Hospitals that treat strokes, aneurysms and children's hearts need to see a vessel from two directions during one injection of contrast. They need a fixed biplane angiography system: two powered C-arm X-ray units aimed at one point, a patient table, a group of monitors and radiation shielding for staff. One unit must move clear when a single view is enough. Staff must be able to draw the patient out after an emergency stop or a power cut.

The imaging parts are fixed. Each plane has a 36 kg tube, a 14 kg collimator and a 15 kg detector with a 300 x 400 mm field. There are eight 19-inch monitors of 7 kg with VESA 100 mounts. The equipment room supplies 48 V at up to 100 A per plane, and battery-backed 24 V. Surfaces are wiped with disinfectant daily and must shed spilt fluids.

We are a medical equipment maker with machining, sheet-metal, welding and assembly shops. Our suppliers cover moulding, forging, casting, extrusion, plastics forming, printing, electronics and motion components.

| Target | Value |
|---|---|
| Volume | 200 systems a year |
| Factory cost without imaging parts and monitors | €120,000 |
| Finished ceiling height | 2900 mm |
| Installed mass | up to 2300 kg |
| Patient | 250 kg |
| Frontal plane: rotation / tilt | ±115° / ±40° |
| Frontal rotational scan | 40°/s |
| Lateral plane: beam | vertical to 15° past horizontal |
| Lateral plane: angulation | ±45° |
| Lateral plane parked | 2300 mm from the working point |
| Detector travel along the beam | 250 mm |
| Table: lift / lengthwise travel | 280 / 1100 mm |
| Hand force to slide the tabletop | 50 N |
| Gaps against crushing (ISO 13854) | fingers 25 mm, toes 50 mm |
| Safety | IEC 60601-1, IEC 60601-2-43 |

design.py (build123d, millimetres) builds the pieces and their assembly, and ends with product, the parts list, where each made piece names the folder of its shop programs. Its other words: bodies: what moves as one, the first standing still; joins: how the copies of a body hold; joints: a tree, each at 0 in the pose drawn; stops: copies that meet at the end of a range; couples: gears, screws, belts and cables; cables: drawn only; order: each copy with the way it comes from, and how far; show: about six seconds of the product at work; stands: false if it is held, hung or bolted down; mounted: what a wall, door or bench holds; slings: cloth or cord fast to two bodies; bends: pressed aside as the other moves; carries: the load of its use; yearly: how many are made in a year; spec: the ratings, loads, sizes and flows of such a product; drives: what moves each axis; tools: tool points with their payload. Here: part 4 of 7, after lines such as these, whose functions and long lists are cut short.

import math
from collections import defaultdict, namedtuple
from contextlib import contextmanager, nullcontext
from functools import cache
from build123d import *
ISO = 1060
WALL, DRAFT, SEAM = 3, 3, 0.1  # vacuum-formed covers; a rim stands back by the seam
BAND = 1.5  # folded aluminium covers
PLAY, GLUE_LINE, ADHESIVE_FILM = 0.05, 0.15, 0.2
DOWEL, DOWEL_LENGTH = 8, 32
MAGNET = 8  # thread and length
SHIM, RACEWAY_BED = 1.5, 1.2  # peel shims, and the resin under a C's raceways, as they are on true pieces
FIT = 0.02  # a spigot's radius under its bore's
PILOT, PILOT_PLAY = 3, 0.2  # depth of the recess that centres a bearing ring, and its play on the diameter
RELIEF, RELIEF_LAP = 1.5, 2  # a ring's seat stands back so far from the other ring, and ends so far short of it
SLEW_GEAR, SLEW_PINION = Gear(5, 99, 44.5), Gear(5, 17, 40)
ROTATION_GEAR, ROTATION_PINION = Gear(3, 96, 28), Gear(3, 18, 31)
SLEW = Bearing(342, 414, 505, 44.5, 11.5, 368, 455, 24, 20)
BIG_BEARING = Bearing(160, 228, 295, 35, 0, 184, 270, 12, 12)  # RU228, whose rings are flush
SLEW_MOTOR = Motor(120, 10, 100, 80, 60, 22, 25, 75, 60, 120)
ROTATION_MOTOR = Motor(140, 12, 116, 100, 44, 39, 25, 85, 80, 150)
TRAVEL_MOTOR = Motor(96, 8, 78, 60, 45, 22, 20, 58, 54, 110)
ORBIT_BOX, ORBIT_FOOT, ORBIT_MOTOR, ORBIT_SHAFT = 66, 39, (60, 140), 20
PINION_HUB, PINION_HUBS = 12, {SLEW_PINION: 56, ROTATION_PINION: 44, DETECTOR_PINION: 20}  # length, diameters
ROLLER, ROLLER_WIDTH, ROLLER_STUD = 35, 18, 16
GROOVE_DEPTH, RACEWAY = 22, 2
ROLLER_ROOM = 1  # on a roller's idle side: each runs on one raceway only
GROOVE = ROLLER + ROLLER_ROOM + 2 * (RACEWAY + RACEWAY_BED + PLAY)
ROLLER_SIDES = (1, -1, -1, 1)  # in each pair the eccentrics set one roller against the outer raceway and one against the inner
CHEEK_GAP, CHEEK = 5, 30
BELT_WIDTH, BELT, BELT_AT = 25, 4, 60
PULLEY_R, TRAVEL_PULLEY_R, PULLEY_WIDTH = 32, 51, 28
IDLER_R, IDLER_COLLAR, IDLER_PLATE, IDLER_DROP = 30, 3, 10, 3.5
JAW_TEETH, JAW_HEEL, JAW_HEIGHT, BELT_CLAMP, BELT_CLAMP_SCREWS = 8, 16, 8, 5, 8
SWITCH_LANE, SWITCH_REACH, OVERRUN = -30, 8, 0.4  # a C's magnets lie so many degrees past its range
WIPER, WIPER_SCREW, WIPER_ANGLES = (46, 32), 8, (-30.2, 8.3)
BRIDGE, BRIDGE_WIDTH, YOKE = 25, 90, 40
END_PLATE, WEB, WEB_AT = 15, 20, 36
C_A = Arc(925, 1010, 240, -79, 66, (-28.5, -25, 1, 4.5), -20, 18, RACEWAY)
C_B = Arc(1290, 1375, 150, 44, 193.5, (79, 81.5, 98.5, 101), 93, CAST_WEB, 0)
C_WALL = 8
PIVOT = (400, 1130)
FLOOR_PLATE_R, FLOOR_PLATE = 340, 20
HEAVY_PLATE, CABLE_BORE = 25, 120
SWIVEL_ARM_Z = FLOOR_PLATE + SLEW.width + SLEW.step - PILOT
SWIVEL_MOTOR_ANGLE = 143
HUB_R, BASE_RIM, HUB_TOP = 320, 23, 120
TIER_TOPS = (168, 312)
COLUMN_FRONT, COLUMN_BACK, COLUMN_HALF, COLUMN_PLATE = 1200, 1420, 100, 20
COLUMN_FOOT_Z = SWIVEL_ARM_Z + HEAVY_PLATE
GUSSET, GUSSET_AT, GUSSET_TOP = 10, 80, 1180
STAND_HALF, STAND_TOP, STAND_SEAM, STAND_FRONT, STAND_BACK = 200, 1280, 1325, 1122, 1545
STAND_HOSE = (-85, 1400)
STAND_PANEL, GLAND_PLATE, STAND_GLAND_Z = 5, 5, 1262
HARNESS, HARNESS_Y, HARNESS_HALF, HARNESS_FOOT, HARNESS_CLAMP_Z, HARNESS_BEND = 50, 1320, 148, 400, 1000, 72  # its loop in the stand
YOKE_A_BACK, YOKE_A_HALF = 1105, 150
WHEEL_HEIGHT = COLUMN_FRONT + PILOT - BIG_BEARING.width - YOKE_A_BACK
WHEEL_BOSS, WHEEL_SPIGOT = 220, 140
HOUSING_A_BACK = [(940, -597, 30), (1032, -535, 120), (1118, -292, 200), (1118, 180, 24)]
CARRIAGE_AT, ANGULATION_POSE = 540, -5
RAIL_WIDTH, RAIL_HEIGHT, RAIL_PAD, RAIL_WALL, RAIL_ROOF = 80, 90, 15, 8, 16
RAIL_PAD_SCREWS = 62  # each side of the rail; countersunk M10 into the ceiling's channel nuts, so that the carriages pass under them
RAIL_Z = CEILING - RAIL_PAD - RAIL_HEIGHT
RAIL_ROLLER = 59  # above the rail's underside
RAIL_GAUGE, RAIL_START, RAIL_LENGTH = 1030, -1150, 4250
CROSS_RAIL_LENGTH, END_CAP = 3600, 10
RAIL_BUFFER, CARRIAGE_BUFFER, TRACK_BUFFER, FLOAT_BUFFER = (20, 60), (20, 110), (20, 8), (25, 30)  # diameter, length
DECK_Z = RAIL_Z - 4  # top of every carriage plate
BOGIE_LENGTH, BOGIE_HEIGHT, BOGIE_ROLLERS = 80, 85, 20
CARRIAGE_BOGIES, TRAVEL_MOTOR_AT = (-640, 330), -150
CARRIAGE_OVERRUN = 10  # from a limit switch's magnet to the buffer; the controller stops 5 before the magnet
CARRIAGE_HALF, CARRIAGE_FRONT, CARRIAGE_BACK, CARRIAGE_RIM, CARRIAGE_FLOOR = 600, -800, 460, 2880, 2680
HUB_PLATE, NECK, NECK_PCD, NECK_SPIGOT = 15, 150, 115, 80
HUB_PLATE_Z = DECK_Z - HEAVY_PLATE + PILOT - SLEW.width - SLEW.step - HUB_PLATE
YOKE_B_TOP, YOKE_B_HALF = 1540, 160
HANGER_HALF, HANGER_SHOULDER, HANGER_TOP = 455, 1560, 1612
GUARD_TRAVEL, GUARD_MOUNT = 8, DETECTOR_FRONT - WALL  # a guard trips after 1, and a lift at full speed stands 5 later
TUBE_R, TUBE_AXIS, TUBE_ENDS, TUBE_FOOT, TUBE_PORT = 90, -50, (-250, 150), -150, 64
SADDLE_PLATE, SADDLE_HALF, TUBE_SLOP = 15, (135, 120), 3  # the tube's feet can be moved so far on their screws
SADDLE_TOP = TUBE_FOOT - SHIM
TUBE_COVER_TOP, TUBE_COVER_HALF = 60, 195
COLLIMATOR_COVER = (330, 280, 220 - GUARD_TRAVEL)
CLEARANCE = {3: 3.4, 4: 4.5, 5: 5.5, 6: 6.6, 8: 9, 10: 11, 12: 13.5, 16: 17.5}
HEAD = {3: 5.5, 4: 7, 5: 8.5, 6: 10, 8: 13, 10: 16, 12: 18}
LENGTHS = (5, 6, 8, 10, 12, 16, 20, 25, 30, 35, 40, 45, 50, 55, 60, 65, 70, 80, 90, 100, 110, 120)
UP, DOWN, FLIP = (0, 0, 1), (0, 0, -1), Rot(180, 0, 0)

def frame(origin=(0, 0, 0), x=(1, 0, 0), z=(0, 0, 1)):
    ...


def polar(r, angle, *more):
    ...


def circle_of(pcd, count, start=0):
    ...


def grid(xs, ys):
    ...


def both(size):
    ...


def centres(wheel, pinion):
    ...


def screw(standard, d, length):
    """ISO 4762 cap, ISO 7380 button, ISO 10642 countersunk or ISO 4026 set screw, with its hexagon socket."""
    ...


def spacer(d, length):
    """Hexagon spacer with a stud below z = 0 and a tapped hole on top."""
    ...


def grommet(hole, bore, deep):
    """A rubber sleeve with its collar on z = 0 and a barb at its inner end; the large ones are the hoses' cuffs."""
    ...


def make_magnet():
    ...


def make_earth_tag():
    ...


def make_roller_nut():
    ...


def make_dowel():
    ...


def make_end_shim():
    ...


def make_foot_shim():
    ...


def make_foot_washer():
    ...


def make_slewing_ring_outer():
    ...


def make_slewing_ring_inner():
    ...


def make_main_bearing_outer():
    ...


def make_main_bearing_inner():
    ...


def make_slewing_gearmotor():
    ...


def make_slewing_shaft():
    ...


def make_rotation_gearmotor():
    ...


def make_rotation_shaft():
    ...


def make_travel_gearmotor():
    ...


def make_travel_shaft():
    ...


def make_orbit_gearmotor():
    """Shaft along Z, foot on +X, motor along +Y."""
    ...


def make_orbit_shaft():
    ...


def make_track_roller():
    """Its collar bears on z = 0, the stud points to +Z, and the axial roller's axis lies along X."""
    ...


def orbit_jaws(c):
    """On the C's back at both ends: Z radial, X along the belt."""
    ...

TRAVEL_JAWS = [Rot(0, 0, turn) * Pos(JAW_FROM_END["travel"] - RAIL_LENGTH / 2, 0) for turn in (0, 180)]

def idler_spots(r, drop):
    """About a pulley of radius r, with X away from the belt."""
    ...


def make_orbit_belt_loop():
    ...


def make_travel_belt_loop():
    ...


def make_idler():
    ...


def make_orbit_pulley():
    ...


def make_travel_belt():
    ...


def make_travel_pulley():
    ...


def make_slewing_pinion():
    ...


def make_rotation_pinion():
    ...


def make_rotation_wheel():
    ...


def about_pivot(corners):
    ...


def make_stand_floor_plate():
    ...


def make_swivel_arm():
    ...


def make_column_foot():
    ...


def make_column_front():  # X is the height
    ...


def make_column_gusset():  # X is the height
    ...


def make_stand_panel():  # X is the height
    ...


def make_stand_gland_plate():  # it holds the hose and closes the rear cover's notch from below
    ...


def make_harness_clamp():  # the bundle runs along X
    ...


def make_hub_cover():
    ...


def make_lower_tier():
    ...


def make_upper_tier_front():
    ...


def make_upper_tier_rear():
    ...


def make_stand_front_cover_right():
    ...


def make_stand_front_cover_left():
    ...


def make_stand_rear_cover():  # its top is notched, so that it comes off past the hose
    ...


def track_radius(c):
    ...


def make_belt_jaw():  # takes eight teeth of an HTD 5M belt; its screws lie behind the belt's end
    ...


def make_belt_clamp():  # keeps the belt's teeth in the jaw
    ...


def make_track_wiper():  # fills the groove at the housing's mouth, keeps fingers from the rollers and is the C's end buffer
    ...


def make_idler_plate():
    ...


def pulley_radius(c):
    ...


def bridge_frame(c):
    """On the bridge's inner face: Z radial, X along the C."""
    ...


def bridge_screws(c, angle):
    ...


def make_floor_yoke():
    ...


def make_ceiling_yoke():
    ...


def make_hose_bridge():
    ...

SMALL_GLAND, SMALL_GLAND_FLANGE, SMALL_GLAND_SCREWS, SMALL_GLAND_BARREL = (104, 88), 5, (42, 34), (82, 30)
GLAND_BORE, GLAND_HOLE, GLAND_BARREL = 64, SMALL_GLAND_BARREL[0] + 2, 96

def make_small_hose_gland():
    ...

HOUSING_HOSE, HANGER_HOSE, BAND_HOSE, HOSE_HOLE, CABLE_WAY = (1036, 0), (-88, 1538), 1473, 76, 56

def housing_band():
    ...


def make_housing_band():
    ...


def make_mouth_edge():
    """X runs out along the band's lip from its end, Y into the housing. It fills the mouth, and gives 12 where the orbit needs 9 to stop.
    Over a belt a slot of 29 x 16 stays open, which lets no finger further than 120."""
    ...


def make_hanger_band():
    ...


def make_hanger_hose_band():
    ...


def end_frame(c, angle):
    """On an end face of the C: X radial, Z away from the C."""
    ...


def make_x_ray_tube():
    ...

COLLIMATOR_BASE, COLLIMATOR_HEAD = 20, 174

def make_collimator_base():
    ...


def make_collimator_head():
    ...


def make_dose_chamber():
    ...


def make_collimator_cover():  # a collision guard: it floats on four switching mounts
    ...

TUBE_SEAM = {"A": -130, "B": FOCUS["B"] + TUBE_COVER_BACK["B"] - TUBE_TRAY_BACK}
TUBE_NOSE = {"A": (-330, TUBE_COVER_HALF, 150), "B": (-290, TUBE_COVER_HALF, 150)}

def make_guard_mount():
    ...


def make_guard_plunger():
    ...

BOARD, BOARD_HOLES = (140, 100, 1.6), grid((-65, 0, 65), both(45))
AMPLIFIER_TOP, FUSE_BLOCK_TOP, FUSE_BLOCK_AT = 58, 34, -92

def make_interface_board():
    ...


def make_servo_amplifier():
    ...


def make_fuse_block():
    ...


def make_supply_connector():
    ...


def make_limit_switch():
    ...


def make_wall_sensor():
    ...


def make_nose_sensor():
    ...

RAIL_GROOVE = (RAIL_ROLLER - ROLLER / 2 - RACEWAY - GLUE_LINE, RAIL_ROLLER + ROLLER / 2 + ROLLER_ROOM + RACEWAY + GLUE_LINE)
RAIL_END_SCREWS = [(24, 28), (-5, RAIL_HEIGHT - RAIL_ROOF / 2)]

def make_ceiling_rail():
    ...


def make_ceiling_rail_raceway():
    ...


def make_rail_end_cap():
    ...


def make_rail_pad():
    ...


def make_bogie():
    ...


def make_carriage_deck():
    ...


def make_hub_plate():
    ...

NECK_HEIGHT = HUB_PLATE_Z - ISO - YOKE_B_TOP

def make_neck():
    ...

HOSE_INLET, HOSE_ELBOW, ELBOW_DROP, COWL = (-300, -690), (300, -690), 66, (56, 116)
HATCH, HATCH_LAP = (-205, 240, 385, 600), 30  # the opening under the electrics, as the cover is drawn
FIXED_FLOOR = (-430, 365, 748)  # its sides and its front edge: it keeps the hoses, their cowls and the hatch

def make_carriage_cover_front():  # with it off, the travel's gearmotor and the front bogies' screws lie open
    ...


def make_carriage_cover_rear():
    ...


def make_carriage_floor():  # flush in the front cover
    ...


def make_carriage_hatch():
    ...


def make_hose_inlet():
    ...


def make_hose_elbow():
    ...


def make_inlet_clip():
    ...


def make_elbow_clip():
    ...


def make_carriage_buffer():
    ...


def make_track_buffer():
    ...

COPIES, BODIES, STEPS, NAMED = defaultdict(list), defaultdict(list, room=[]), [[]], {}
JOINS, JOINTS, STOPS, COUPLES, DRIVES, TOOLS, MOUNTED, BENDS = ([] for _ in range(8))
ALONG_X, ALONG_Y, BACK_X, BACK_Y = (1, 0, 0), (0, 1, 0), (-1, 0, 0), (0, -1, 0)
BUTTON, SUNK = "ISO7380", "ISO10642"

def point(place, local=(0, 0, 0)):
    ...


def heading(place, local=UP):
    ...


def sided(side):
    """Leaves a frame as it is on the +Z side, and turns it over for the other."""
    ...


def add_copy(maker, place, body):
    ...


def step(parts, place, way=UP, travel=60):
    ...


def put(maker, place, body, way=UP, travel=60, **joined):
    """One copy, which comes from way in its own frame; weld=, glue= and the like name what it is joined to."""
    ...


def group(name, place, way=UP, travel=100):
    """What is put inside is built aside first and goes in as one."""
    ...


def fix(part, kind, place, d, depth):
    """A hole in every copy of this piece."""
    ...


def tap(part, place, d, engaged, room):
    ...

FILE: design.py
def bolt(at, spots, d, stack, into, room, standard="ISO4762", sunk=0, travel=0, deep=math.inf):
    """Screws along -Z of at, through a stack of (copy, thickness), into so much room in the tapped copy, and no deeper than deep.
    Screws are of class 10.9, those in guide rails 12.9; every screw, spacer, stud and roller nut is set with threadlocker."""
    grip = sum(thickness for _, thickness in stack) - sunk
    length = max(size for size in LENGTHS if size - grip <= min(room, deep, 2 * d))
    screws = []
    for spot in spots:
        top, z = at * Pos(*spot), 0
        if sunk:
            fix(stack[0][0], "counterbore", top, HEAD[d] + 1, sunk)
        for part, thickness in stack:
            if part:
                fix(part, "countersunk" if standard == SUNK and not z else "plain", top * Pos(0, 0, -z), CLEARANCE[d], thickness)
            z += thickness
        if not into.piece.startswith("Spacer"):
            tap(into, top * Pos(0, 0, -z), d, length - grip, room)
        screws.append(add_copy(screw(standard, d, length), top * Pos(0, 0, -sunk), into.body))
    return step(screws, at, UP, length + sunk + travel + 5)


def posts(at, spots, length, carrier, room, d=5, travel=0):
    """Spacers that stand along +Z of at."""
    for spot in spots:
        tap(carrier, at * Pos(*spot), d, 1.6 * d, room)
    return step([add_copy(spacer(d, length), at * Pos(*spot), carrier.body) for spot in spots], at, UP, 3 * d + travel)


def on_posts(at, spots, length, lid, wall, spacers, d=5):
    bolt(at * Pos(0, 0, length + wall), spots, d, [(lid, wall)], spacers[0], min(length - 2, 1.6 * d), BUTTON)


def cover(maker, place, roof, seats, hand=1, travel=None, way=UP):
    """A shell on spacers; seats are (carrier, z of its face, room, spots) in the shell's frame."""
    rows = [(place * Pos(0, 0, z), [(x, hand * y) for x, y in spots], roof - WALL - z, carrier, room) for carrier, z, room, spots in seats]
    spacers = [posts(*row) for row in rows]
    lid = put(maker, place, seats[0][0].body, way, travel or roof + 20)
    for row, standing in zip(rows, spacers):
        on_posts(*row[:3], lid, WALL, standing)
    return lid


def set_screw(hub, place, d, wall):
    """Along -Z of place, which lies on the hub, until it bears on the shaft."""
    length = max(size for size in (6, 8, 12) if size <= min(wall, 2 * d))
    fix(hub, "tap through", place, d, wall)
    put(screw("ISO4026", d, length), place * Pos(0, 0, length - wall), hub.body, UP, wall + 5)


def screw_in(maker, place, into, d, room):
    """A bought part with a stud of its own."""
    tap(into, place, d, 1.5 * d, room)
    return put(maker, place, into.body, UP, 30)


def dowel(part, place, deep):
    """Pressed in so deep along -Z of place."""
    fix(part, "blind", place, DOWEL - FIT, deep + 3)
    return put(make_dowel, place * Pos(0, 0, -deep), part.body, UP, deep + 5, press=part)


def line_hole(wall, place, hole, bore, deep=10):
    """A grommet in a hole; +Z of place points outward."""
    return put(grommet(hole, bore, deep), place, wall.body, UP, deep + 10, press=wall)


def shims(maker, at, spots, body):
    """One on each spot, along +Z of at."""
    return step([add_copy(maker, at * Pos(*spot), body) for spot in spots], at, UP, 10)


def small_gland(place, seats):
    """Its flange stands on spacers; seats are (carrier, their length, room, the flange's corners that they take)."""
    rows = [(carrier, length, room, [(u * SMALL_GLAND_SCREWS[0], v * SMALL_GLAND_SCREWS[1]) for u, v in corners]) for carrier, length, room, corners in seats]
    feet = [posts(place * Pos(0, 0, -length), spots, length, carrier, room)[0] if length else carrier for carrier, length, room, spots in rows]
    gland = put(make_small_hose_gland, place, feet[0].body, UP, 30)
    for foot, (_, length, room, spots) in zip(feet, rows):
        bolt(place * Pos(0, 0, SMALL_GLAND_FLANGE), spots, 5, [(gland, SMALL_GLAND_FLANGE)], foot, 8 if length else room, SUNK)
    return gland


def gland_plate(maker, place, rows, length, at):
    """A plate on M6 spacers, with a gland on it; rows are (carrier, room, spots)."""
    base = place * Pos(0, 0, -length)
    spacers = [posts(base, spots, length, carrier, room, 6) for carrier, room, spots in rows]
    holder = put(maker, place, rows[0][0].body, UP, 15)
    for (_, _, spots), standing in zip(rows, spacers):
        on_posts(base, spots, length, holder, GLAND_PLATE, standing, 6)
    return small_gland(at, [(holder, 0, GLAND_PLATE + 2, grid(both(1), both(1)))])


def wall_sensors(lid, walls):
    """Bonded inside a cover; walls are (maker, the wall's heading, its distance at the rim, the place along it, the height)."""
    sensors = []
    for maker, turn, out, aside, high in walls:
        face = lid.place * Rot(0, 0, turn) * Pos(out, 0) * Rot(0, -DRAFT, 0) * frame((-WALL - PLAY, aside, high), BACK_Y, BACK_X)
        sensors.append(put(maker, face, lid.body, UP, 10, glue=lid))
    return sensors


def magnet(part, place, room):
    """Screwed in flush; it trips a limit switch."""
    tap(part, place, MAGNET, MAGNET, room)
    put(make_magnet, place, part.body, UP, MAGNET + 5)


def earth_stud(name, part, place, room):
    """A screw that holds nothing but the earth wire's tag, whose tail points along X."""
    NAMED[f"{name} earth"] = tag = put(make_earth_tag, place, part.body, UP, 10)
    bolt(place * Pos(0, 0, 1), [(0, 0)], 5, [(tag, 1)], part, room)


def clamp_belt(maker, place, way, jaws, into, room):
    """The belt's ends slide sideways into two toothed jaws, and a plate on each keeps them in mesh."""
    jaws = [put(make_belt_jaw, jaw, into.body, UP, 15) for jaw in jaws]
    belt = put(maker, place, into.body, way, 100)
    for jaw in jaws:
        clamp = put(make_belt_clamp, jaw.place * Pos(0, 0, JAW_HEIGHT), into.body, UP, 15)
        bolt(clamp.place * Pos(0, 0, BELT_CLAMP), grid(both(BELT_CLAMP_SCREWS), [0]), 6, [(clamp, BELT_CLAMP), (jaw, JAW_HEIGHT)], into, room, BUTTON)
    return belt


def omega(loop, face, r, drop, carrier, room):
    """Two idlers on a face about the pulley's axis, and the belt's loop between them."""
    for spot in idler_spots(r, drop):
        screw_in(make_idler, face * Pos(*spot), carrier, 10, room)
    STEPS[-1].append({"put": [add_copy(loop, face * Pos(0, 0, IDLER_COLLAR + PULLEY_WIDTH / 2), carrier.body).name], "in_place": "threaded"})


def joint(name, kind, on, moves, place, limits=None, **words):
    JOINTS.append({"name": name, "type": kind, "on": on, "moves": moves, "at": point(place), "axis": heading(place), **({"range": list(limits)} if limits else {}), **words})


def drive(name, motor, ratio, meshing, rated, peak, speed, unit=False):
    """Gives a joint its motor, whose shaft is a body on a hinge of its own. The ratings allow 3% for a gear or belt stage and 10% for a ball screw."""
    case, shaft = motor
    main = next(j for j in JOINTS if j["name"] == name)
    same = main["type"] == "slide" or Vector(main["axis"]).dot(Vector(heading(shaft.place))) > 0
    joint(shaft.body, "hinge", case.body, shaft.body, shaft.place * sided(1 if same else -1))
    COUPLES.append({"follows": shaft.body, "drive": name, "ratio": ratio, "between": [part.name for part in meshing], **({"unit": True} if unit else {})})
    DRIVES.append({"joint": name, "by": [case.name, shaft.name], "rated": rated, "peak": peak, "speed": speed, "brake": True})


def stop(name, at, *between):
    STOPS.append({"joint": name, "at": at, "between": [part.name for part in between]})


def square(size):
    return grid(both(size / 2), both(size / 2))


def mount_bearing(makers, size, place, seat, thickness, turning, d, pilot=PILOT):
    """The outer ring stands on place, in a recess that centres it, with a screw in each of its holes. The inner ring turns over a relief."""
    if pilot:
        fix(seat, "recess", place * Pos(0, 0, pilot), size.outside + PILOT_PLAY, pilot)
        fix(seat, "relief", place, size.race + 2 * RELIEF_LAP, RELIEF)
    rings = step([add_copy(maker, place, body) for maker, body in zip(makers, (seat.body, turning))], place)
    spots = circle_of(size.outer_pcd, size.outer_holes, 180 / size.outer_holes)
    bolt(place * Pos(0, 0, size.width), spots, d, [(rings[0], size.width)], seat, thickness - pilot, sunk=d + (d > 5))
    return rings


def on_slewing_ring(carrier, inner):
    """The plate that carries the motor is centred on the inner ring, which fixes the gears' centre distance."""
    top = inner.place * Pos(0, 0, SLEW.width + SLEW.step)
    fix(carrier, "recess", top * Pos(0, 0, -PILOT) * FLIP, SLEW.race + PILOT_PLAY, PILOT)
    bolt(top * Pos(0, 0, HEAVY_PLATE - PILOT), circle_of(SLEW.inner_pcd, SLEW.inner_holes), 12, [(carrier, HEAVY_PLATE - PILOT)], inner, SLEW.width)


def mount_motor(makers, size, place, seat, thickness, rotor, d, phase=0):
    fix(seat, "seat", place * FLIP, size.pilot, thickness)
    motor = step([add_copy(makers[0], place, seat.body), add_copy(makers[1], place * Rot(0, 0, phase), rotor)], place, DOWN, size.reach + 10)
    bolt(place * Pos(0, 0, -size.foot) * FLIP, square(size.screws), d, [(motor[0], size.foot)], seat, thickness, deep=thickness - PILOT)
    return motor


def on_shaft(maker, shaft, z, hub, bore, d, screw_z=PINION_HUB / 2, turn=Location()):
    """A keyed wheel with a set screw opposite its key."""
    wheel = put(maker, shaft.place * turn * Pos(0, 0, z), shaft.body, UP, 60)
    set_screw(wheel, wheel.place * frame((-hub / 2, 0, screw_z), ALONG_Y, BACK_X), d, (hub - bore) / 2)
    return wheel


def geared_motor(makers, size, gear, place, wheel_place, seat, thickness, rotor, d):
    """A gearmotor whose pinion turns a gap toward the wheel."""
    to_wheel = (place.inverse() * wheel_place).position
    motor = mount_motor(makers, size, place, seat, thickness, rotor, d, math.degrees(math.atan2(to_wheel.Y, to_wheel.X)) + 180 / gear.teeth)
    return motor, on_shaft(makers[2], motor[1], size.reach - gear.face - PINION_HUB, PINION_HUBS[gear], size.shaft, min(d + 1, 6))


def rollers(carrier, places):
    """Track rollers with their studs through the carrier, along +Z."""
    for place in places:
        fix(carrier, "seat", place * FLIP, ROLLER_STUD, CHEEK)
    wheels = step([add_copy(make_track_roller, place, carrier.body) for place in places], places[0], DOWN, 50)
    step([add_copy(make_roller_nut, place * Pos(0, 0, CHEEK), carrier.body) for place in places], places[0], UP, 15)
    return wheels


def circuit_board(maker, size, holes, seat, carrier, room, lift):
    spacers = posts(seat, holes, lift, carrier, room, 3)
    card = put(maker, seat * Pos(0, 0, lift), carrier.body, UP, 20)
    bolt(card.place * Pos(0, 0, size[2]), holes, 3, [(card, size[2])], spacers[0], 5)
    return card


def electrics(carrier, face, room, amplifiers, board, inlet):
    """Supply connector, amplifiers and one interface board, at spots on a face whose +Z is outward; several amplifiers have a fuse block."""
    connector = put(make_supply_connector, face * Pos(*inlet), carrier.body, UP, 20)
    bolt(connector.place * Pos(0, 0, 4), grid(both(37), [0]), 4, [(connector, 4)], carrier, room)
    boxes = step([add_copy(make_servo_amplifier, face * Pos(*spot), carrier.body) for spot in amplifiers], face, UP, 20)
    for box in boxes:
        bolt(box.place * Pos(0, 0, 3), grid(both(65), [0]), 4, [(box, 3)], carrier, room, deep=5)
    fuses = None
    if len(boxes) > 1:
        fuses = put(make_fuse_block, face * Pos(amplifiers[0][0] + FUSE_BLOCK_AT, 0), carrier.body, UP, 20)
        bolt(fuses.place * Pos(0, 0, 4), grid([0], both(70)), 4, [(fuses, 4)], carrier, room)
    return boxes, circuit_board(make_interface_board, BOARD, BOARD_HOLES, face * Pos(*board), carrier, room, 8), connector, fuses


def limit_switch(carrier, place, room, lift=0, maker=make_limit_switch):
    spots = grid(both(13), [0])
    seat = posts(place, spots, lift, carrier, room, 3)[0] if lift else carrier
    switch = put(maker, place * Pos(0, 0, lift), carrier.body, UP, 15)
    bolt(switch.place * Pos(0, 0, 10), spots, 3, [(switch, 10)], seat, min(room, 6), sunk=4)
    return switch


def guard(name, maker, place, roof, carrier, z, room, spots, walls=()):
    """A cover that yields on four switching mounts; z is the carrier's face in the cover's frame, and spacers make up the height."""
    face, lift = place * Pos(0, 0, z), roof - WALL - GUARD_MOUNT - z
    if lift:
        posts(face, spots, lift, carrier, room)
    mounts = []
    for seat in (face * Pos(*spot, lift) for spot in spots):
        if not lift:
            tap(carrier, seat, 5, 8, room)
        mounts.append(step([add_copy(make_guard_mount, seat, carrier.body), add_copy(make_guard_plunger, seat, name)], seat, UP, 15))
    with group(f"{name} cover", place, UP, roof + 20) if walls else nullcontext():
        lid = put(maker, place, name, UP, roof + 20)
        NAMED[f"{name} sensors"] = wall_sensors(lid, walls)
    for mount, plunger in mounts:
        bolt(plunger.place * Pos(0, 0, GUARD_MOUNT + WALL), [(0, 0)], 4, [(lid, WALL)], plunger, 20, BUTTON)
    joint(name, "slide", carrier.body, name, place * FLIP, (0, GUARD_TRAVEL), holds_by=[mount.name, plunger.name])
    for limit in (0, GUARD_TRAVEL):
        stop(name, limit, plunger, mount)
    NAMED[name] = [mount for mount, _ in mounts]


# ---------------------------------------------------------------- The two stands
PLANE_A = frame((0, 0, ISO), ALONG_Y, ALONG_X)
PLANE_B = Pos(0, CARRIAGE_AT, ISO) * Rot(0, 0, ANGULATION_POSE) * frame(z=BACK_Y)
SLEWING_RING, SLEWING_SET = (make_slewing_ring_outer, make_slewing_ring_inner), (make_slewing_gearmotor, make_slewing_shaft, make_slewing_pinion)
MAIN_BEARING = (make_main_bearing_outer, make_main_bearing_inner)
MAIN_SCREWS = circle_of(BIG_BEARING.inner_pcd, BIG_BEARING.inner_holes)
SLEW_RATIO = SLEW_GEAR.teeth / SLEW_PINION.teeth
PARKED = {"carriage travel": 2000}  # the Cs have their whole ranges only with plane B run back


def floor_stand():
    pivot = Pos(*PIVOT)
    base = put(make_stand_floor_plate, pivot, "room")
    MOUNTED.append(base.name)
    outer, inner = mount_bearing(SLEWING_RING, SLEW, pivot * Pos(0, 0, FLOOR_PLATE) * Rot(0, 0, SWIVEL_MOTOR_ANGLE), base, FLOOR_PLATE, "stand", 12, pilot=0)
    with group("swivel arm", pivot):
        arm = put(make_swivel_arm, pivot * Pos(0, 0, SWIVEL_ARM_Z), "stand")
        seat = pivot * frame(polar(centres(SLEW_GEAR, SLEW_PINION), SWIVEL_MOTOR_ANGLE, COLUMN_FOOT_Z), ALONG_Y, DOWN)
        swivel, pinion = geared_motor(SLEWING_SET, SLEW_MOTOR, SLEW_PINION, seat, pivot, arm, HEAVY_PLATE, "swivel pinion", 8)
    on_slewing_ring(arm, inner)
    joint("stand swivel", "hinge", "room", "stand", pivot, (0, 35))
    drive("stand swivel", swivel, SLEW_RATIO, (pinion, outer), 560, 1100, 8)

    for maker, rim, top, spots, way in ((make_hub_cover, BASE_RIM, HUB_TOP, circle_of(220, 3, 0)[::2] + [(0, 110)], UP),
                                        (make_lower_tier, BASE_RIM, TIER_TOPS[0], about_pivot([(255, 1215), (255, 1350)]), UP),
                                        (make_upper_tier_front, TIER_TOPS[0] + 2, TIER_TOPS[1], about_pivot([(150, 1215), (215, 1215)]), BACK_Y),
                                        (make_upper_tier_rear, TIER_TOPS[0] + 2, TIER_TOPS[1], about_pivot([(120, 1385), (222, 1385)]), ALONG_Y)):
        cover(maker, pivot * Pos(0, 0, rim), top - rim, [(arm, COLUMN_FOOT_Z - rim, HEAVY_PLATE, spots)], travel=200, way=way)

    pins = [Pos(0, y, COLUMN_FOOT_Z) for y in (1245, 1405)]
    for pin in pins:
        dowel(arm, pin, DOWEL_LENGTH / 2)
    front_face, rear_face = frame((0, COLUMN_FRONT, 0), UP, ALONG_Y), frame((0, COLUMN_BACK, 0), UP, ALONG_Y)
    with group("column", Location(), UP, 260):
        foot = put(make_column_foot, Pos(0, 0, COLUMN_FOOT_Z), "stand")
        front = put(make_column_front, front_face, "stand", ALONG_X, weld=foot)
        gussets = [put(make_column_gusset, frame((x, 0, 0), UP, BACK_X), "stand", ALONG_X, weld=(foot, front)) for x in (GUSSET_AT + GUSSET, -GUSSET_AT)]
    for pin in pins:
        fix(foot, "seat", pin * FLIP, DOWEL, COLUMN_PLATE)
    bolt(foot.place * Pos(0, 0, COLUMN_PLATE), grid(both(55), (1270, 1385)), 12, [(foot, COLUMN_PLATE)], arm, HEAVY_PLATE)

    axle = frame((0, COLUMN_FRONT + PILOT, ISO), DOWN, BACK_Y)
    outer, inner = mount_bearing(MAIN_BEARING, BIG_BEARING, axle, front, COLUMN_PLATE, "housing", 10)
    seat = axle * Pos(centres(ROTATION_GEAR, ROTATION_PINION), 0, PILOT - COLUMN_PLATE)
    rotation, pinion = geared_motor((make_rotation_gearmotor, make_rotation_shaft, make_rotation_pinion), ROTATION_MOTOR, ROTATION_PINION,
                                    seat, axle, front, COLUMN_PLATE, "rotation pinion", 10)
    wheel = put(make_rotation_wheel, axle * Pos(0, 0, BIG_BEARING.width), "housing")
    joint("floor rotation", "hinge", "stand", "housing", axle, (-130, 130), after=PARKED)
    drive("floor rotation", rotation, -ROTATION_GEAR.teeth / ROTATION_PINION.teeth, (pinion, wheel), 775, 1550, 45)

    panel, edge = put(make_stand_panel, rear_face, "stand", UP, 100), GUSSET_AT + GUSSET / 2
    for gusset, y in zip(gussets, (edge, -edge)):
        bolt(rear_face * Pos(0, 0, STAND_PANEL), grid((605, 1110), [y]), 5, [(panel, STAND_PANEL)], gusset, 50, BUTTON)
    NAMED["floor electrics"] = electrics(panel, rear_face * Pos(0, 0, STAND_PANEL), STAND_PANEL, grid([700], range(-100, 101, 50)), (1040, 0), (950, -105))
    earth_stud("stand", panel, rear_face * Pos(1080, -110, STAND_PANEL), STAND_PANEL + 4)
    flank = GUSSET_AT + GUSSET
    line_hole(gussets[0], frame((flank, HARNESS_Y, ISO), UP, ALONG_X), HOSE_HOLE, 70)
    screw_in(make_harness_clamp, frame((-flank, HARNESS_Y, HARNESS_CLAMP_Z), UP, BACK_X), gussets[1], 10, GUSSET)
    NAMED["stand gland"] = gland_plate(make_stand_gland_plate, Pos(0, 0, STAND_GLAND_Z - GLAND_PLATE), [(gusset, 50, grid([x], (1252, 1338))) for gusset, x in zip(gussets, (edge, -edge))],
                                       STAND_GLAND_Z - GLAND_PLATE - GUSSET_TOP, Pos(*STAND_HOSE, STAND_GLAND_Z))
    for maker, hand in ((make_stand_front_cover_right, 1), (make_stand_front_cover_left, -1)):
        cover(maker, frame((0, STAND_SEAM, 0), UP, BACK_Y), STAND_SEAM - STAND_FRONT,
              [(front, STAND_SEAM - COLUMN_FRONT, COLUMN_PLATE, [(450, 60), (700, 60), (1195, 125)])], hand, way=(0, hand, 0))
    rear = cover(make_stand_rear_cover, frame((0, STAND_SEAM, 0), UP, ALONG_Y), STAND_BACK - STAND_SEAM,
                 [(gusset, COLUMN_BACK - STAND_SEAM, 50, grid((560, 1150), [y])) for gusset, y in zip(gussets, (edge, -edge))])
    fix(rear, "plain", Pos(*STAND_HOSE, STAND_TOP), GLAND_HOLE, 12)

    with group("floor yoke", axle):
        yoke = put(make_floor_yoke, PLANE_A * frame((YOKE_A_BACK - YOKE, 0, 0), ALONG_Y, ALONG_X), "housing")
        back, spots, gap = yoke.place * Pos(0, 0, YOKE), grid(both(135), both(85)), HOUSING_A_BACK[-1][0] - 2 - BAND - YOKE_A_BACK
        spacers = posts(back, spots, gap, yoke, YOKE)
        band = put(make_housing_band, PLANE_A, "housing", ALONG_X, 100)
        on_posts(back, spots, gap, band, BAND, spacers)
        lips = housing_band()
        for tip, root, side in ((lips[0], lips[1], 1), (lips[-1], lips[-2], -1)):
            lip = PLANE_A * frame((*tip, 0), Vector(*root[:2]) - Vector(*tip), (0, 0, side))
            NAMED.setdefault("mouth edges", []).append(put(make_mouth_edge, lip, "housing", BACK_X, 30, glue=band))
        earth_stud("housing", yoke, yoke.place * FLIP * Pos(125, 0) * Rot(0, 0, 90), YOKE)
    fix(yoke, "seat", back, WHEEL_SPIGOT, YOKE)
    fix(band, "plain", back * Pos(0, 0, gap + BAND), WHEEL_BOSS + 4, BAND)
    bolt(wheel.place * Pos(0, 0, WHEEL_HEIGHT + YOKE), MAIN_SCREWS, 10, [(yoke, YOKE), (wheel, WHEEL_HEIGHT)], inner, BIG_BEARING.width + 10)
    NAMED.update(swivel=swivel, rotation=rotation)
    return yoke


def track(name, centre, gauge, makers, length, pads, earthed=False):
    """A pair of ceiling rails along Y of centre; makers: rail, raceway and buffer. Gives each rail with the buffers at its two ends."""
    rails = []
    for side in (-1, 1):
        place = centre * frame((side * gauge / 2, 0, RAIL_Z), (-side, 0, 0), (0, side, 0))
        screws = []
        with group(f"{name} rail {side}", centre, DOWN):
            rail = put(makers[0], place, "room")
            lane = RAIL_WIDTH / 2 - GROOVE_DEPTH / 2
            for level in (RAIL_GROOVE[0] + GLUE_LINE + RACEWAY / 2, RAIL_GROOVE[1] - GLUE_LINE - RACEWAY / 2):
                put(makers[1], place * Pos(lane, level), "room", ALONG_X, glue=rail)
            for k in range(pads):
                pad = put(make_rail_pad, place * frame((0, RAIL_HEIGHT, (k - (pads - 1) / 2) * (length - 500) / (pads - 1)), ALONG_X, ALONG_Y), "room")
                bolt(pad.place * Pos(0, 0, RAIL_PAD), grid([-4], both(18)), 10, [(pad, RAIL_PAD)], rail, RAIL_ROOF, SUNK)
                MOUNTED.append(pad.name)
                for under in (pad.place * Pos(x, 0) * FLIP for x in both(RAIL_PAD_SCREWS)):
                    fix(pad, "countersunk", under, CLEARANCE[10], RAIL_PAD)
                    screws.append(add_copy(screw(SUNK, 10, 40), under, "room"))
            if earthed:
                earth_stud(f"{name} rail {side}", rail, place * frame((0, RAIL_HEIGHT, 80), ALONG_X, ALONG_Y), RAIL_ROOF)
            buffers = []
            for end in (-side, side):
                with group(f"{name} rail {side} end {end}", place, (0, 0, end), CARRIAGE_BUFFER[1] + 20):
                    cap = put(make_rail_end_cap, place * Pos(0, 0, end * length / 2 - END_CAP * (end < 0)), "room")
                    buffers.append(screw_in(makers[2], place * Pos(lane, RAIL_ROLLER, end * length / 2) * sided(-end), cap, 8, END_CAP))
                bolt(place * Pos(0, 0, end * (length / 2 + END_CAP)) * sided(end), [(x, end * y) for x, y in RAIL_END_SCREWS], 6, [(cap, END_CAP)], rail, 100, BUTTON)
        MOUNTED.extend(part.name for part in step(screws, centre, DOWN, 50))
        rails.append((rail, buffers))
    return rails


def bogies(name, centre, gauge, stations):
    """Four bogies with their rollers in the rails."""
    units = []
    for side, y in grid((-1, 1), stations):
        place = centre * frame((side * (gauge / 2 - RAIL_WIDTH / 2 - CHEEK_GAP), y, DECK_Z), (0, -side, 0), (-side, 0, 0))
        with group(f"{name} bogie {len(units) + 1}", place, UP, 30):
            bogie = put(make_bogie, place, name)
            wheels = rollers(bogie, [place * Pos(side * x, RAIL_Z + RAIL_ROLLER - DECK_Z) * Rot(0, 0, 90) for x in (BOGIE_ROLLERS, -BOGIE_ROLLERS)])
        units.append((bogie, wheels))
    return units


def hang_deck(name, deck, thickness, units, rails, buffer_length=RAIL_BUFFER[1], **words):
    """Screws the deck to its bogies; it can run until a roller meets a buffer."""
    for bogie, _ in units:
        bolt(bogie.place * frame((0, -thickness, CHEEK / 2), ALONG_X, BACK_Y), grid(both(25), [0]), 12, [(deck, thickness)], bogie, 50)
    limits = []
    for end, roller, rubber in zip((-1, 1), (units[0][1][0], units[1][1][1]), rails[0][1]):
        limits.append(round(end * ((rubber.place.inverse() * roller.place).position.Z - buffer_length - ROLLER / 2), 2))
        stop(name, limits[-1], roller, rubber)
    joint(name, "slide", "room", deck.body, deck.place * frame(z=ALONG_Y), limits, **words)
    return limits


def carriage_covers(centre, deck):
    """A fixed floor with a hatch, and two halves round it; the hose clips stand on steel posts of their own."""
    rim, under = centre * Pos(0, 0, CARRIAGE_RIM) * FLIP, deck.place * FLIP
    z, gap = CARRIAGE_RIM - DECK_Z + HEAVY_PLATE, DECK_Z - HEAVY_PLATE - CARRIAGE_FLOOR - WALL
    cowls = ((make_hose_inlet, HOSE_INLET, make_inlet_clip, -100), (make_hose_elbow, HOSE_ELBOW, make_elbow_clip, -55))
    posts(under, [(x + dx, -y) for _, (x, y), _, dx in cowls], gap, deck, HEAVY_PLATE, 10)
    corners = grid((HATCH[0] - HATCH_LAP / 2, HATCH[1] + HATCH_LAP / 2), (HATCH[2] - HATCH_LAP / 2, HATCH[3] + HATCH_LAP / 2))
    edges = grid((FIXED_FLOOR[0] + 20, FIXED_FLOOR[1] - 15), (60, 600))
    spacers = posts(under, [*corners, *edges], gap, deck, HEAVY_PLATE, travel=gap + 40)
    floor = put(make_carriage_floor, under * Pos(0, 0, gap), deck.body, ALONG_Y, -CARRIAGE_FRONT)
    on_posts(under, edges, gap, floor, WALL, spacers)
    hatch = put(make_carriage_hatch, under * Pos(0, 0, gap + WALL), deck.body)
    bolt(hatch.place * Pos(0, 0, BAND), corners, 5, [(hatch, BAND), (floor, WALL)], spacers[0], 8, BUTTON)
    for maker, at, holder, x in cowls:
        place = centre * Pos(*at, CARRIAGE_FLOOR) * FLIP
        fix(floor, "plain", place * Pos(x, 0), 22, WALL)
        put(holder, place * Pos(x, 0), deck.body, UP, 30)
        put(maker, place, deck.body, UP, 130, glue=floor)
    cover(make_carriage_cover_rear, rim, CARRIAGE_RIM - CARRIAGE_FLOOR, [(deck, z, HEAVY_PLATE, grid(both(440), (-70, -CARRIAGE_BOGIES[1])))], travel=CARRIAGE_BACK, way=BACK_Y)
    cover(make_carriage_cover_front, rim, CARRIAGE_RIM - CARRIAGE_FLOOR, [(deck, z, HEAVY_PLATE, [*grid(both(465), [560]), (-465, 70), (465, 260)])], travel=-CARRIAGE_FRONT, way=ALONG_Y)

def ceiling_stand():
    centre = Pos(0, CARRIAGE_AT)
    rails = track("ceiling", Pos(0, RAIL_START + RAIL_LENGTH / 2), RAIL_GAUGE, (make_ceiling_rail, make_ceiling_rail_raceway, make_carriage_buffer), RAIL_LENGTH, 4)
    face, level = RAIL_GAUGE / 2 - RAIL_WIDTH / 2, DECK_Z + IDLER_COLLAR + PULLEY_WIDTH / 2
    lane = frame((face, RAIL_START + RAIL_LENGTH / 2, level), ALONG_Y, BACK_X)
    belt = clamp_belt(make_travel_belt, lane, ALONG_Y, [lane * jaw for jaw in TRAVEL_JAWS], rails[1][0], 30)
    units = bogies("carriage", centre, RAIL_GAUGE, CARRIAGE_BOGIES)
    with group("carriage", centre, DOWN, 200):
        deck = put(make_carriage_deck, centre * Pos(0, 0, DECK_Z - HEAVY_PLATE), "carriage")
        top, under = deck.place * Pos(0, 0, HEAVY_PLATE), deck.place * frame(x=ALONG_Y, z=DOWN)
        travel = mount_motor((make_travel_gearmotor, make_travel_shaft), TRAVEL_MOTOR, deck.place * frame((face - BELT - TRAVEL_PULLEY_R, TRAVEL_MOTOR_AT, 0), ALONG_Y),
                             deck, HEAVY_PLATE, "travel pulley", 6)
        pulley = on_shaft(make_travel_pulley, travel[1], level - PULLEY_WIDTH / 2 - DECK_Z + HEAVY_PLATE, 2 * (TRAVEL_PULLEY_R - PLAY), TRAVEL_MOTOR.shaft, 6, PULLEY_WIDTH / 2)
        omega(make_travel_belt_loop, travel[0].place * Pos(0, 0, HEAVY_PLATE) * Rot(0, 0, 90), TRAVEL_PULLEY_R, TRAVEL_PULLEY_R - IDLER_R, deck, HEAVY_PLATE)
        seat = top * frame((0, -centres(SLEW_GEAR, SLEW_PINION), 0), ALONG_X, DOWN)
        angulation, pinion = geared_motor(SLEWING_SET, SLEW_MOTOR, SLEW_PINION, seat, centre, deck, HEAVY_PLATE, "angulation pinion", 8)
        NAMED["ceiling electrics"] = electrics(deck, under, HEAVY_PLATE, grid([-470], range(-100, 101, 50)), (-480, 180), (-500, -170))
        NAMED["carriage switch"] = switch = limit_switch(deck, top * Pos(SWITCH_REACH + 13 - face, TRAVEL_MOTOR_AT) * Rot(0, 0, 90), HEAVY_PLATE, level - DECK_Z - 5)
        earth_stud("carriage", deck, under * Pos(-592, -120) * Rot(0, 0, 180), HEAVY_PLATE)
        with group("hub", centre, DOWN):
            hub = put(make_hub_plate, centre * Pos(0, 0, HUB_PLATE_Z) * Rot(0, 0, -90), "hanger")
            neck = put(make_neck, PLANE_B * frame((0, YOKE_B_TOP, 0), ALONG_X, ALONG_Y), "hanger", DOWN)
            fix(hub, "seat", hub.place * FLIP, NECK_SPIGOT, HUB_PLATE)
            bolt(neck.place * Pos(0, 0, NECK_HEIGHT + HUB_PLATE), circle_of(NECK_PCD, 6), 10, [(hub, HUB_PLATE)], neck, NECK_HEIGHT / 2)
            outer, inner = mount_bearing(SLEWING_RING, SLEW, hub.place * Pos(0, 0, HUB_PLATE), hub, HUB_PLATE, "carriage", 12, pilot=0)
        on_slewing_ring(deck, inner)
    for end, limit in zip((-1, 1), hang_deck("carriage travel", deck, HEAVY_PLATE, units, rails, CARRIAGE_BUFFER[1])):
        magnet(rails[0][0], frame((-face, switch.place.position.Y + limit - end * CARRIAGE_OVERRUN, level), ALONG_Y, ALONG_X), 30)
    drive("carriage travel", travel, -math.degrees(1 / TRAVEL_PULLEY_R), (pulley, belt), 760, 1500, 150, unit=True)
    joint("ceiling angulation", "hinge", "carriage", "hanger", centre, (-55 - ANGULATION_POSE, 55 - ANGULATION_POSE))
    drive("ceiling angulation", angulation, -SLEW_RATIO, (pinion, outer), 560, 1100, 10)

    carriage_covers(centre, deck)

    with group("ceiling yoke", centre, DOWN):
        yoke = put(make_ceiling_yoke, neck.place * Pos(0, 0, -YOKE), "hanger")
        earth_stud("hanger", yoke, neck.place * Pos(-100, 58) * Rot(0, 0, -90), YOKE)
        for maker, turn in ((make_hanger_band, 0), (make_hanger_hose_band, 180)):
            top, spots, gap = neck.place * Rot(0, 0, turn), grid([125], both(35)), HANGER_TOP - 2 - BAND - YOKE_B_TOP
            spacers = posts(top, spots, gap, yoke, YOKE)
            band = put(maker, PLANE_B * Rot(0, turn, 0), "hanger", ALONG_Y, 100)
            on_posts(top, spots, gap, band, BAND, spacers)
    fix(yoke, "seat", neck.place, NECK_SPIGOT, YOKE)
    bolt(yoke.place * FLIP, circle_of(NECK_PCD, 6), 10, [(yoke, YOKE)], neck, NECK_HEIGHT / 2)
    NAMED.update({"travel": travel, "angulation": angulation, "hose band": band})
    return yoke


# ---------------------------------------------------------------- A C in its housing, with tube and detector
HOSE_MOUTH = frame((2 - HANGER_HALF, BAND_HOSE, 0), ALONG_Y, BACK_X)  # on the hanger's band, in plane B


def hang_c(name, plane, c, yoke, yoke_screws, cheeks, makers, limits, torque, speed):
    """cheeks: maker and turn for the -Z and the +Z side; makers: bridge, C, belt, and each bed with its raceways. The floor C has wipers, and the ceiling C a bridge for its hose."""
    body, carrier, gap = f"{name} C", yoke.body, c.width / 2 + CHEEK_GAP
    sides = []
    for side, (maker, turn) in zip((-1, 1), cheeks):
        face = plane * Pos(0, 0, side * gap) * sided(side)
        pins = [face * Pos((a[0] + b[0]) / 2, side * (a[1] + b[1]) / 2) for a, b in (yoke_screws[:2], yoke_screws[2:])]
        for pin in pins:
            dowel(yoke, pin, DOWEL_LENGTH / 2)
        with group(f"{name} cheek {side}", face, UP, 60):
            sides.append(put(maker, plane * Pos(0, 0, side * gap) * turn, carrier))
            rollers(sides[-1], [face * Rot(0, 0, side * a) * Pos(track_radius(c) + way * ROLLER_ROOM / 2, 0) for a, way in zip(c.rollers, ROLLER_SIDES)])
            for angle, way in zip(WIPER_ANGLES if c is C_A else (), (-1, 1)):
                wiper = put(make_track_wiper, plane * frame(polar(track_radius(c), angle, side * gap), polar(way, angle + 90, 0), (0, 0, -side)), carrier)
                bolt(wiper.place * Pos(0, 0, -c.web) * FLIP, [(0, 0)], 5, [(sides[-1], c.web)], wiper, CHEEK_GAP + GROOVE_DEPTH - 1)
            if side < 0:
                NAMED[f"{name} switch"] = limit_switch(sides[-1], face * FLIP * Rot(0, 0, c.rollers[0]) * Pos(c.outer + SWITCH_REACH + 13, 0) * Rot(0, 0, 90), c.web, gap + SWITCH_LANE - 5)
        for pin in pins:
            fix(sides[-1], "seat", pin * FLIP, DOWEL, CHEEK)
        for spot in idler_spots(PULLEY_R, IDLER_DROP):  # the key that tensions the belt goes in here
            fix(sides[-1], "plain", plane * Rot(0, 0, c.drive) * Pos(pulley_radius(c), 0) * Pos(*spot, side * gap) * sided(-side), 12, c.web)
        top = face * Pos(0, 0, CHEEK)
        bolt(top, [(x, side * y) for x, y in yoke_screws], 10, [(sides[-1], CHEEK)], yoke, 60)
        if side < 0:
            with group(f"{name} orbit drive", plane, UP, 2 * gap + 20):
                bridge = put(makers[0], plane * bridge_frame(c), carrier)
                place = plane * Rot(0, 0, c.drive) * Pos(pulley_radius(c), 0)
                motor = step([add_copy(make_orbit_gearmotor, place, carrier), add_copy(make_orbit_shaft, place, f"{name} pulleys")], place, BACK_X)
                bolt(bridge.place * Pos(0, 0, BRIDGE), square(44), 6, [(bridge, BRIDGE)], motor[0], 24)
                pulleys = []
                for s in (-1, 1):
                    carrier_plate = put(make_idler_plate, place * sided(s) * Pos(0, 0, ORBIT_BOX / 2), carrier)
                    outside = carrier_plate.place * Pos(0, 0, IDLER_PLATE)
                    bolt(outside, grid((-19, 10), both(22)), 6, [(carrier_plate, IDLER_PLATE)], motor[0], 24, SUNK)
                    pulleys.append(on_shaft(make_orbit_pulley, motor[1], BELT_AT - PULLEY_WIDTH / 2, 2 * (PULLEY_R - PLAY), ORBIT_SHAFT, 6, PULLEY_WIDTH / 2, sided(s)))
                    omega(make_orbit_belt_loop, outside, PULLEY_R, IDLER_DROP, carrier_plate, IDLER_PLATE)
        bolt(top, [(x, side * y) for x, y in bridge_screws(c, c.drive)], 8, [(sides[-1], CHEEK)], bridge, 60)
        if c is C_B:
            if side < 0:
                NAMED["hose bridge"] = put(make_hose_bridge, plane * HOSE_MOUTH * Pos(0, 0, -BAND - BRIDGE), carrier, BACK_Y, 2 * gap + 20)
            anchor = NAMED["hose bridge"]
            bolt(anchor.place * frame((0, -side * (gap + c.web), BRIDGE / 2), ALONG_X, (0, -side, 0)), grid(both(25), [0]), 6, [(sides[-1], c.web)], anchor, 40)
        if side < 0:
            with group(body, plane, UP, 2 * gap + 20):
                profile = put(makers[1], plane * Rot(0, 0, c.start), body)
                for s in (-1, 1):
                    groove = profile.place * Rot(0, 0, (c.end - c.start) * (s < 0)) * sided(s) * Pos(0, 0, c.width / 2 - GROOVE_DEPTH / 2)
                    for resin, strips in makers[3].items():
                        bed = add_copy(resin, groove, body)
                        STEPS[-1].append({"put": [bed.name], "in_place": "poured"})
                        JOINS.append([bed.name, profile.name, "glue"])
                        for maker, deep in zip(strips, (0, 0, (GROOVE_DEPTH + c.liner) / 2)):
                            put(maker, groove * Pos(0, 0, -deep), body, UP, 30, glue=bed)
                wall = C_WALL if BELT_AT < c.width / 2 - GROOVE_DEPTH else (c.outer - c.inner - GROOVE) / 2
                lanes = [(plane * Pos(0, 0, s * BELT_AT), (0, 0, s)) for s in (-1, 1)]
                belts = [clamp_belt(makers[2], lane, way, [lane * jaw for jaw in orbit_jaws(c)], profile, wall) for lane, way in lanes]
                for overrun in (limits[0] - OVERRUN, limits[1] + OVERRUN):  # a degree or more further on, the end plates meet wipers or buffers
                    magnet(profile, plane * Rot(0, 0, c.rollers[0] - overrun) * frame((c.outer, 0, SWITCH_LANE), ALONG_Y, ALONG_X), c.outer - c.inner)
    joint(f"{name} orbit", "hinge", carrier, body, plane, limits, **({"after": PARKED} if c is C_A else {}))
    drive(f"{name} orbit", motor, -(c.outer + BELT) / PULLEY_R, (pulleys[0], belts[0]), torque, 2 * torque, speed, unit=True)
    NAMED[f"{name} orbit"] = motor
    return profile, sides


@contextmanager
def end_bracket(name, plane, c, angle, profile, end_maker, web_maker, web_place):
    """End plate and two webs, welded; with what they carry they are screwed to the C's end, on shims."""
    place, spots = plane * end_frame(c, angle) * Pos(0, 0, SHIM), grid(both((c.outer - c.inner) / 2 - 11.5), both(c.width / 2 - 15))
    shims(make_end_shim, place * Pos(0, 0, -SHIM), spots, profile.body)
    with group(name, place):
        end = put(end_maker, place, profile.body)
        for y in both((c.width - GROOVE_DEPTH) / 2) if c is C_B else ():
            screw_in(make_track_buffer, place * Pos(0, y) * FLIP, end, 8, END_PLATE)
        yield [put(web_maker, web_place * Pos(0, 0, s * WEB_AT - WEB / 2), profile.body, (0, 0, s), weld=end) for s in (-1, 1)]
    bolt(place * Pos(0, 0, END_PLATE), spots, 10, [(end, END_PLATE), (None, SHIM)], profile, 100, BUTTON)


def tube_end(name, letter, focus, saddle, lid_maker):
    body, feet, spots = saddle.body, focus * Pos(0, 0, TUBE_FOOT + 14), grid(both(115), both(105))
    shims(make_foot_shim, focus * Pos(0, 0, SADDLE_TOP), spots, body)
    tube = put(make_x_ray_tube, focus, body, UP, 30)
    for spot in spots:
        fix(tube, "plain", feet * Pos(*spot), 8 + 2 * TUBE_SLOP, 14)
    shims(make_foot_washer, feet, spots, body)
    bolt(feet * Pos(0, 0, 2), spots, 8, [(None, 2 + 14 + SHIM)], saddle, SADDLE_PLATE)
    with group(f"{name} tube cover", focus, UP, 300):
        lid = put(lid_maker, focus * Pos(0, 0, TUBE_SEAM[letter]), body)
        flanks = [(make_wall_sensor, 90 * side, TUBE_COVER_HALF, 45 * side, 75) for side in (-1, 1)]
        NAMED[f"{name} tube sensors"] = wall_sensors(lid, [*flanks, (make_nose_sensor, 180, -TUBE_NOSE[letter][0], 0, 60)])
    bolt(focus * Pos(0, 0, TUBE_COVER_TOP), square(160), 5, [(lid, WALL)], tube, 40, BUTTON)
    port = focus * Pos(0, 0, TUBE_PORT)
    base, head = step([add_copy(make_collimator_base, port, body), add_copy(make_collimator_head, port * Pos(0, 0, COLLIMATOR_BASE + PLAY), f"{name} collimator")], port)
    spots = circle_of(104, 4, 45)
    for spot in spots:  # the key reaches the screws through the head
        fix(head, "plain", head.place * Pos(*spot, COLLIMATOR_HEAD), 12, COLLIMATOR_HEAD)
    bolt(port * Pos(0, 0, COLLIMATOR_BASE), spots, 6, [(base, COLLIMATOR_BASE)], tube, 40, sunk=7, travel=COLLIMATOR_HEAD)
    NAMED[f"{name} chamber"] = chamber = put(make_dose_chamber, head.place * Pos(0, 0, COLLIMATOR_HEAD), head.body)
    bolt(chamber.place * Pos(0, 0, 8), square(120), 4, [(chamber, 8)], head, 40, BUTTON)
    rim, walls = TUBE_COVER_TOP + 1.5 + GUARD_TRAVEL, [(make_wall_sensor, 90 * k, COLLIMATOR_COVER[k % 2] / 2, 0, 100) for k in range(4)]
    guard(f"{name} collimator guard", make_collimator_cover, focus * Pos(0, 0, rim), COLLIMATOR_COVER[2], base, TUBE_PORT + COLLIMATOR_BASE - rim, COLLIMATOR_BASE, grid(both(100), both(80)), walls)
    joint(f"{name} collimator turn", "hinge", body, head.body, focus, (-90, 90))
    DRIVES.append({"joint": f"{name} collimator turn", "by": [base.name, head.name], "rated": 12, "peak": 24, "speed": 20, "brake": True})
    NAMED[f"{name} tube"] = tube, base
    return lid


def guide(makers, place, rail_body, block_body, stations, way=DOWN):
    """A rail along X with its blocks, and with a brake between them if it has one."""
    parts = [add_copy(makers[0], place, rail_body), *(add_copy(makers[1], place * Pos(x, 0), block_body) for x in stations)]
    parts += [add_copy(maker, place * Pos(sum(stations) / 2, 0), block_body) for maker in makers[2:]]
    return step(parts, place, way, 40)


def block_screws(size):
    return grid(both(size.along / 2), both(size.across / 2))
